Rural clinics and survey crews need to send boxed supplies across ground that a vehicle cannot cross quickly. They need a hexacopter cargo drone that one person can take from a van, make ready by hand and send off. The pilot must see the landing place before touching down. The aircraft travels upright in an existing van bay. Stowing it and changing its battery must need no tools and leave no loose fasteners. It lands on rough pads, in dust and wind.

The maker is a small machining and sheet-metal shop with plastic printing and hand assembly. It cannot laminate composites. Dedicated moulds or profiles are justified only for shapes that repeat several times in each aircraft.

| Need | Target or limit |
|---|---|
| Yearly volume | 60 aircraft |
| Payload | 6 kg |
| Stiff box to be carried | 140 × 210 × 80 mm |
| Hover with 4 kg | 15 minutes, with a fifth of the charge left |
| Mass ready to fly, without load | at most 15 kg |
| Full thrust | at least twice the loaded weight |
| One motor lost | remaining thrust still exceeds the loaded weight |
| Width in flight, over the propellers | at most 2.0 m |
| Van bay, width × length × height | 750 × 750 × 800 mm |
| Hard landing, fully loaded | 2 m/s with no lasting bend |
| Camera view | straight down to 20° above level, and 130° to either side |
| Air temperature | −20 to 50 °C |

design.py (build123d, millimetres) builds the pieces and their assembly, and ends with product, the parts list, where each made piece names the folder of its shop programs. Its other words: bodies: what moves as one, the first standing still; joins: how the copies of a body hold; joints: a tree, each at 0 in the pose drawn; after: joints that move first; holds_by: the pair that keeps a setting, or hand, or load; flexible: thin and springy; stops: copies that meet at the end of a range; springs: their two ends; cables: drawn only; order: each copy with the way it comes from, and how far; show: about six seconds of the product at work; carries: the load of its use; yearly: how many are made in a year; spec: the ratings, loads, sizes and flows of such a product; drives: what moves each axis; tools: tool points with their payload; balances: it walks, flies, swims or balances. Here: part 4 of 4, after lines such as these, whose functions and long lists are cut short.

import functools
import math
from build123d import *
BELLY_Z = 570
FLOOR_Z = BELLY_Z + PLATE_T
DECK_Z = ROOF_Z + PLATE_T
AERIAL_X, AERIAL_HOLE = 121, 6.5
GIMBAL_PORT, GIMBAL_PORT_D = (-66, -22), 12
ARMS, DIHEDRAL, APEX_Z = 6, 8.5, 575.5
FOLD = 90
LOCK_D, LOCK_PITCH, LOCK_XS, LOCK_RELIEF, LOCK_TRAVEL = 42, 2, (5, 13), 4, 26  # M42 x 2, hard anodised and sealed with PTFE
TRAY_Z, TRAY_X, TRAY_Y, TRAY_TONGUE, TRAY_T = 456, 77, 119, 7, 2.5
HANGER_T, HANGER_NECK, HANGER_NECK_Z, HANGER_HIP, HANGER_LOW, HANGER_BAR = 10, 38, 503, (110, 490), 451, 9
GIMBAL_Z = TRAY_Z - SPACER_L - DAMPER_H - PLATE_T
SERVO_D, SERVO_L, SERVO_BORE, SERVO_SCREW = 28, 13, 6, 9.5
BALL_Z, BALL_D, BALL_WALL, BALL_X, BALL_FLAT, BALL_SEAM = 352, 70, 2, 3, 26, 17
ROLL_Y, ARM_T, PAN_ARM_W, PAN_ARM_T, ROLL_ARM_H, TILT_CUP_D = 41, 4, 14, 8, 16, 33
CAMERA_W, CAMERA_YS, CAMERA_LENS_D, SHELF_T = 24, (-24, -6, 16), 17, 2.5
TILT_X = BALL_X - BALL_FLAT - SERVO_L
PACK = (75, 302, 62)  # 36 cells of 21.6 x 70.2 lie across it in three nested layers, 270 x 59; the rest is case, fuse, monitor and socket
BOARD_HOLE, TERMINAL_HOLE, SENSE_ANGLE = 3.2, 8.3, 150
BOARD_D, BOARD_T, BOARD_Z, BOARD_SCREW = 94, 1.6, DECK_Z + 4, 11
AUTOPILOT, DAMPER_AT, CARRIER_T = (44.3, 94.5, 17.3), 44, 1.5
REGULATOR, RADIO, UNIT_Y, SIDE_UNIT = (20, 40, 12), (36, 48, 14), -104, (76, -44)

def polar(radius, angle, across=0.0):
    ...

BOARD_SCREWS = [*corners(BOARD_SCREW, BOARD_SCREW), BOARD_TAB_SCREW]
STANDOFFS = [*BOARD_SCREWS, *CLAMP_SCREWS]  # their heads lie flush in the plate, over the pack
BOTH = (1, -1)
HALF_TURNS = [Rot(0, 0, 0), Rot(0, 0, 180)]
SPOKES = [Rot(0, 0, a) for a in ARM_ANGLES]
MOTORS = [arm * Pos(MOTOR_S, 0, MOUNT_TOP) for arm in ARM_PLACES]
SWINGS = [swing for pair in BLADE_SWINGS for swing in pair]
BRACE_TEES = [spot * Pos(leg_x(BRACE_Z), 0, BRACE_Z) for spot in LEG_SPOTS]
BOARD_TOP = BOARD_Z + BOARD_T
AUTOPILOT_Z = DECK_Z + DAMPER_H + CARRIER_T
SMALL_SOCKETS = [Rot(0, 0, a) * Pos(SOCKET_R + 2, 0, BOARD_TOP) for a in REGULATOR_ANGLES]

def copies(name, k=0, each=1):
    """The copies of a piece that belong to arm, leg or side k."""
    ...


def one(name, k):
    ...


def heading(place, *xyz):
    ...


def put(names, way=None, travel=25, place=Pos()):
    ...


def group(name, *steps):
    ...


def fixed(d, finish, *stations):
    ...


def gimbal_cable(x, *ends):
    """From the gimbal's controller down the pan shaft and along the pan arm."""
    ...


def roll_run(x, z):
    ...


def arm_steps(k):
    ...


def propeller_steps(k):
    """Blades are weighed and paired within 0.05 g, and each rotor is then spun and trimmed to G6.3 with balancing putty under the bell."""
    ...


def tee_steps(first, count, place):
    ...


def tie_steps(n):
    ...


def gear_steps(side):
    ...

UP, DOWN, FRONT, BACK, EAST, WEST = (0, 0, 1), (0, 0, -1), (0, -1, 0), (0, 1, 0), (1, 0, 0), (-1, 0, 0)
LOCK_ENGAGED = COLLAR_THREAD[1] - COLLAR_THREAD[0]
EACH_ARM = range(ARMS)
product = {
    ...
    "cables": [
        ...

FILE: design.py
        fixed(2, "grey plastic", ((*polar(BOARD_D / 2 - 1, SENSE_ANGLE), BOARD_TOP + 2), (*polar(1, SENSE_ANGLE), 0)), ((*polar(BOARD_D / 2 + 9, SENSE_ANGLE), DECK_Z + 17), UP),
              ((-AUTOPILOT[0] / 2, 16, AUTOPILOT_Z + 6), EAST)),
        fixed(1.8, "black plastic", ((-30, UNIT_Y + 6, DECK_Z + 8), WEST), ((-52, -77.5, DECK_Z - 1), (-0.4, 0.1, -1.1)), ((-88, -22, 602), (-0.8, 0.8, -0.1)), ((-AERIAL_X, 0, BELLY_Z + 7), DOWN)),
        fixed(1.8, "black plastic", ((-2, UNIT_Y + RADIO[1] / 2, DECK_Z + 3), BACK), ((22, -67, DECK_Z + 3), (1, -0.3, -0.2)), ((43, -71, DECK_Z - 1), (1, 0.2, -1)),
              ((62, -55, 600), (0.2, 0.5, -1)), ((100, -12, 590), (1, 0.6, 0)), ((AERIAL_X, 0, BELLY_Z + 7), DOWN)),
        fixed(3, "black plastic", ((-30, UNIT_Y - 2, DECK_Z + 8), WEST), ((-52.5, -82.5, DECK_Z - 1), (-0.1, 0.2, -1)), ((*GIMBAL_PORT, FLOOR_Z + 8), DOWN), ((*GIMBAL_PORT, BELLY_Z - 3), DOWN),
              ((-TRAY_X - HANGER_T / 2, -22, 536), (-0.7, 0, -1)), ((-TRAY_X - HANGER_T - 3, -22, 508), DOWN), ((-TRAY_X - HANGER_T - 3, -22, HANGER_LOW + 2), DOWN),
              ((-TRAY_X, -22, HANGER_LOW - 7), EAST), ((-18, 18, GIMBAL_Z + 6), EAST)),
        *[fixed(0.8, "black plastic", ((x, 8, GIMBAL_Z + 4), FRONT), ((x, 3.8, GIMBAL_Z), DOWN)) for x in (-0.6, 0.6)],
        *[gimbal_cable(x, ("pan", (x, 59, 5), DOWN), ("pan", (x, ROLL_Y + SERVO_L, z), FRONT)) for x, z in ((2, 0.8), (1.2, 1.7))],
        *[gimbal_cable(x, *roll_run(x, z), ("roll", (TILT_X - 2.5, 5.5, z), FRONT), ("roll", (TILT_X + 1.5, y, z), EAST)) for x, y, z in ((0.4, 1.6, 1.3), (-0.4, 2, 0.4))],
        *[gimbal_cable(x, *roll_run(x, z), ("roll", (TILT_X - 2.5, 3.5, z), FRONT), ("roll", (TILT_X + 2.5, -1, z), EAST), ("tilt", (BALL_X - CAMERA_W / 2, 0, z), EAST))
          for x, z in ((-1.2, -0.4), (-2, -1.3))],
    ],
    "order": [
        *gear_steps(0), put(copies("Brace tube", 0, 2), WEST, 40), group("left gear", *gear_steps(1)), put("@left gear", WEST, 40),
        *[step for n in range(4) for step in (*tie_steps(4 + n), *tee_steps(8 + 2 * n, 2, BRACE_TEES[n]))],
        put("Bottom plate-1", UP), put("Gimbal lead grommet-1", UP), put(copies("Socket screw, thread lock", 0, 16), UP),
        group("tray", put("Tray-1"), put("Tray hanger-1", EAST), put("Tray hanger-2", WEST), put(copies("Hanger insert", 0, 4), UP), put(copies("Tray screw", 0, 6), DOWN),
              put(copies("Gimbal spacer", 0, 4), DOWN), put(copies("Spacer screw, thread lock", 0, 4), UP), put(copies("Gimbal damper", 0, 4), DOWN)),
        {"put": ["@tray"], "path": [[0, 0, -95], [0, -260, 0]]}, put(copies("Hanger screw, thread lock", 0, 4), UP),
        group("cap", put("Ball cap-1"), put("Camera-1", UP), put(copies("Camera screw, thread lock", 0, 2), DOWN, 12)),
        group("gimbal", put("Gimbal plate-1"), put(["Gimbal motor stator-1", "Gimbal motor rotor-1"], DOWN), put(copies("Pan screw, thread lock", 0, 2), UP), put("Pan cup-1", DOWN),
              put(copies("Cup screw", 0, 2), UP), put("Gimbal controller-1", UP), put("Pan arm-1", DOWN), put(copies("Rotor screw, thread lock", 0, 2), DOWN),
              put(["Gimbal motor stator-2", "Gimbal motor rotor-2"], FRONT), put(copies("Stator screw, thread lock", 0, 2), BACK), put("Roll arm-1", FRONT, 60), put(copies("Rotor screw, thread lock", 1, 2), FRONT),
              put(["Gimbal motor stator-3", "Gimbal motor rotor-3"], EAST), put(copies("Stator screw, thread lock", 1, 2), WEST), put("Camera ball-1", EAST, 60), put(copies("Rotor screw, thread lock", 2, 2), EAST, 50),
              put("Camera window-1", FRONT), put("@cap", EAST, 40), put(copies("Cap screw", 0, 2), EAST)),
        {"put": ["@gimbal"], "path": [[0, 0, -15], [0, -200, 0]]}, put(copies("Gimbal screw, thread lock", 0, 4), DOWN),
        put(copies("Aerial", 0, 2), DOWN, 12), put(copies("Aerial nut", 0, 2), UP),
        *[step for k in EACH_ARM for step in arm_steps(k)],
        group("bay", put("Pack bay-1"), put(copies("Bay insert", 0, 2), BACK), put("Pack pad-1", UP, 60)), put("@bay", UP, 75),
        # The antenna's lead, with a plug at each end, goes through the mast and the grommet while the deck lies on the bench.
        group("deck", put("Top plate-1"), put(copies("Clinch nut", 0, 4), DOWN), put(copies("Board standoff", 0, len(STANDOFFS)), DOWN), put("Grommet-1", UP),
              put(copies("Slot grommet", 0, ARMS), UP), put("Mast-1", UP), put(copies("Mast screw, thread lock", 0, 2), DOWN), put(copies("Controller damper", 0, 4), UP), put(copies("Damper screw, thread lock", 0, 4), DOWN)),
        put("@deck", UP, 40), put(copies("Deck screw, thread lock", 0, 4 * ARMS), UP),
        *[put(one(cover, n), (*polar(1, hand * 180 / ARMS), 0), 60, turn) for cover, hand in (("Side cover left", -1), ("Side cover right", 1)) for n, turn in enumerate(HALF_TURNS)],
        put(copies("Side cover screw", 0, 8), DOWN, 12), put(copies("Side cover screw", 1, 8), UP, 12),
        group("board", put("Power board-1"), put([*copies("Arm socket", 0, ARMS), *copies("Regulator socket", 0, 2), *copies("Main terminal", 0, 2)], UP)),
        put("@board", UP), put(copies("Board screw, thread lock", 0, len(BOARD_SCREWS)), UP),
        # The main leads come made up, with plug, lugs and the current sensor on them.
        put("Current sensor-1", UP), put(copies("Cable lug", 0, 2), UP), put(copies("Terminal washer", 0, 2), UP), put(copies("Terminal screw", 0, 2), UP),
        put("Lead clamp-1", UP), put("Lead clamp-2", UP), put(copies("Lead clamp screw, thread lock", 0, 2), UP),
        *[put(one("Arm plug", k), EAST, 10, SPOKES[k]) for k in EACH_ARM], *[put(one("Regulator plug", n), EAST, 10, SMALL_SOCKETS[n]) for n in range(2)],
        put(["Regulator 5 V-1", "Regulator 12 V-1", "Radio-1"], UP), put("Controller plate-1", UP), put(copies("Damper screw, thread lock", 1, 4), UP), put("Flight controller-1", UP),
        put("Canopy-1", UP, 80), put(copies("Canopy screw, thread lock", 0, 4), UP, 40), put("GNSS antenna-1", UP), put("Antenna screw-1", FRONT, 35),
        *[step for k in EACH_ARM for step in propeller_steps(k)],
        group("tail", put("End cover-1"), put(copies("End cover thumb screw", 0, 2), BACK), put(copies("Retaining washer", 0, 2), FRONT, 12)),
        put("Battery pack-1", BACK, PACK[1] + 15), put("@tail", BACK), put("Main plug-1", BACK),
    ],
    "show": [
        {"move": {**{f"rotor {k + 1}": 360 * (-1) ** k for k in EACH_ARM}, **{f"blade {n // 2 + 1}{'ab'[n % 2]}": -swing for n, swing in enumerate(SWINGS)}}, "seconds": 1},
        {"light": True, "seconds": 0.2},
        {"move": {**{f"rotor {k + 1}": 1440 * (-1) ** k for k in EACH_ARM}, "pan": 110, "tilt": 70, "roll": 20}, "seconds": 1.5, "steady": True},
        {"move": {**{f"rotor {k + 1}": 2520 * (-1) ** k for k in EACH_ARM}, "pan": -70, "tilt": 0, "roll": 0}, "seconds": 1.5, "steady": True},
        {"move": {**{f"lock {k + 1}.turn": 360 * LOCK_ENGAGED / LOCK_PITCH for k in EACH_ARM}, **{f"lock {k + 1}.slide": LOCK_ENGAGED for k in EACH_ARM}}, "seconds": 0.8},
        {"move": {**{f"lock {k + 1}.slide": LOCK_TRAVEL for k in EACH_ARM}, **{f"blade {k + 1}{end}": way * 85 for k in EACH_ARM for end, way in zip("ab", BOTH)}, "pan": 0}, "seconds": 0.7},
        {"move": {f"fold {k + 1}": FOLD for k in EACH_ARM}, "seconds": 1.5},
    ],
    # The mass is an estimate for the aircraft ready to fly, without its load. Power, time and speed hold for hover with 4 kg and a fifth of the charge left;
    #   with 6 kg they are 2400 W, 13 minutes and 3700 rpm. A rotor lifts 70 N at 5500 rpm.
    "spec": {"grams": 12000, "volts": 43.2, "watts": 2050, "run_hours": 0.25, "use": "outdoor", "celsius": [-20, 50], "rpm": 3450,
             "loads": [{"on": "Motor base-1", "newtons": 70, "way": heading(MOTORS[0], *UP)}]},
}
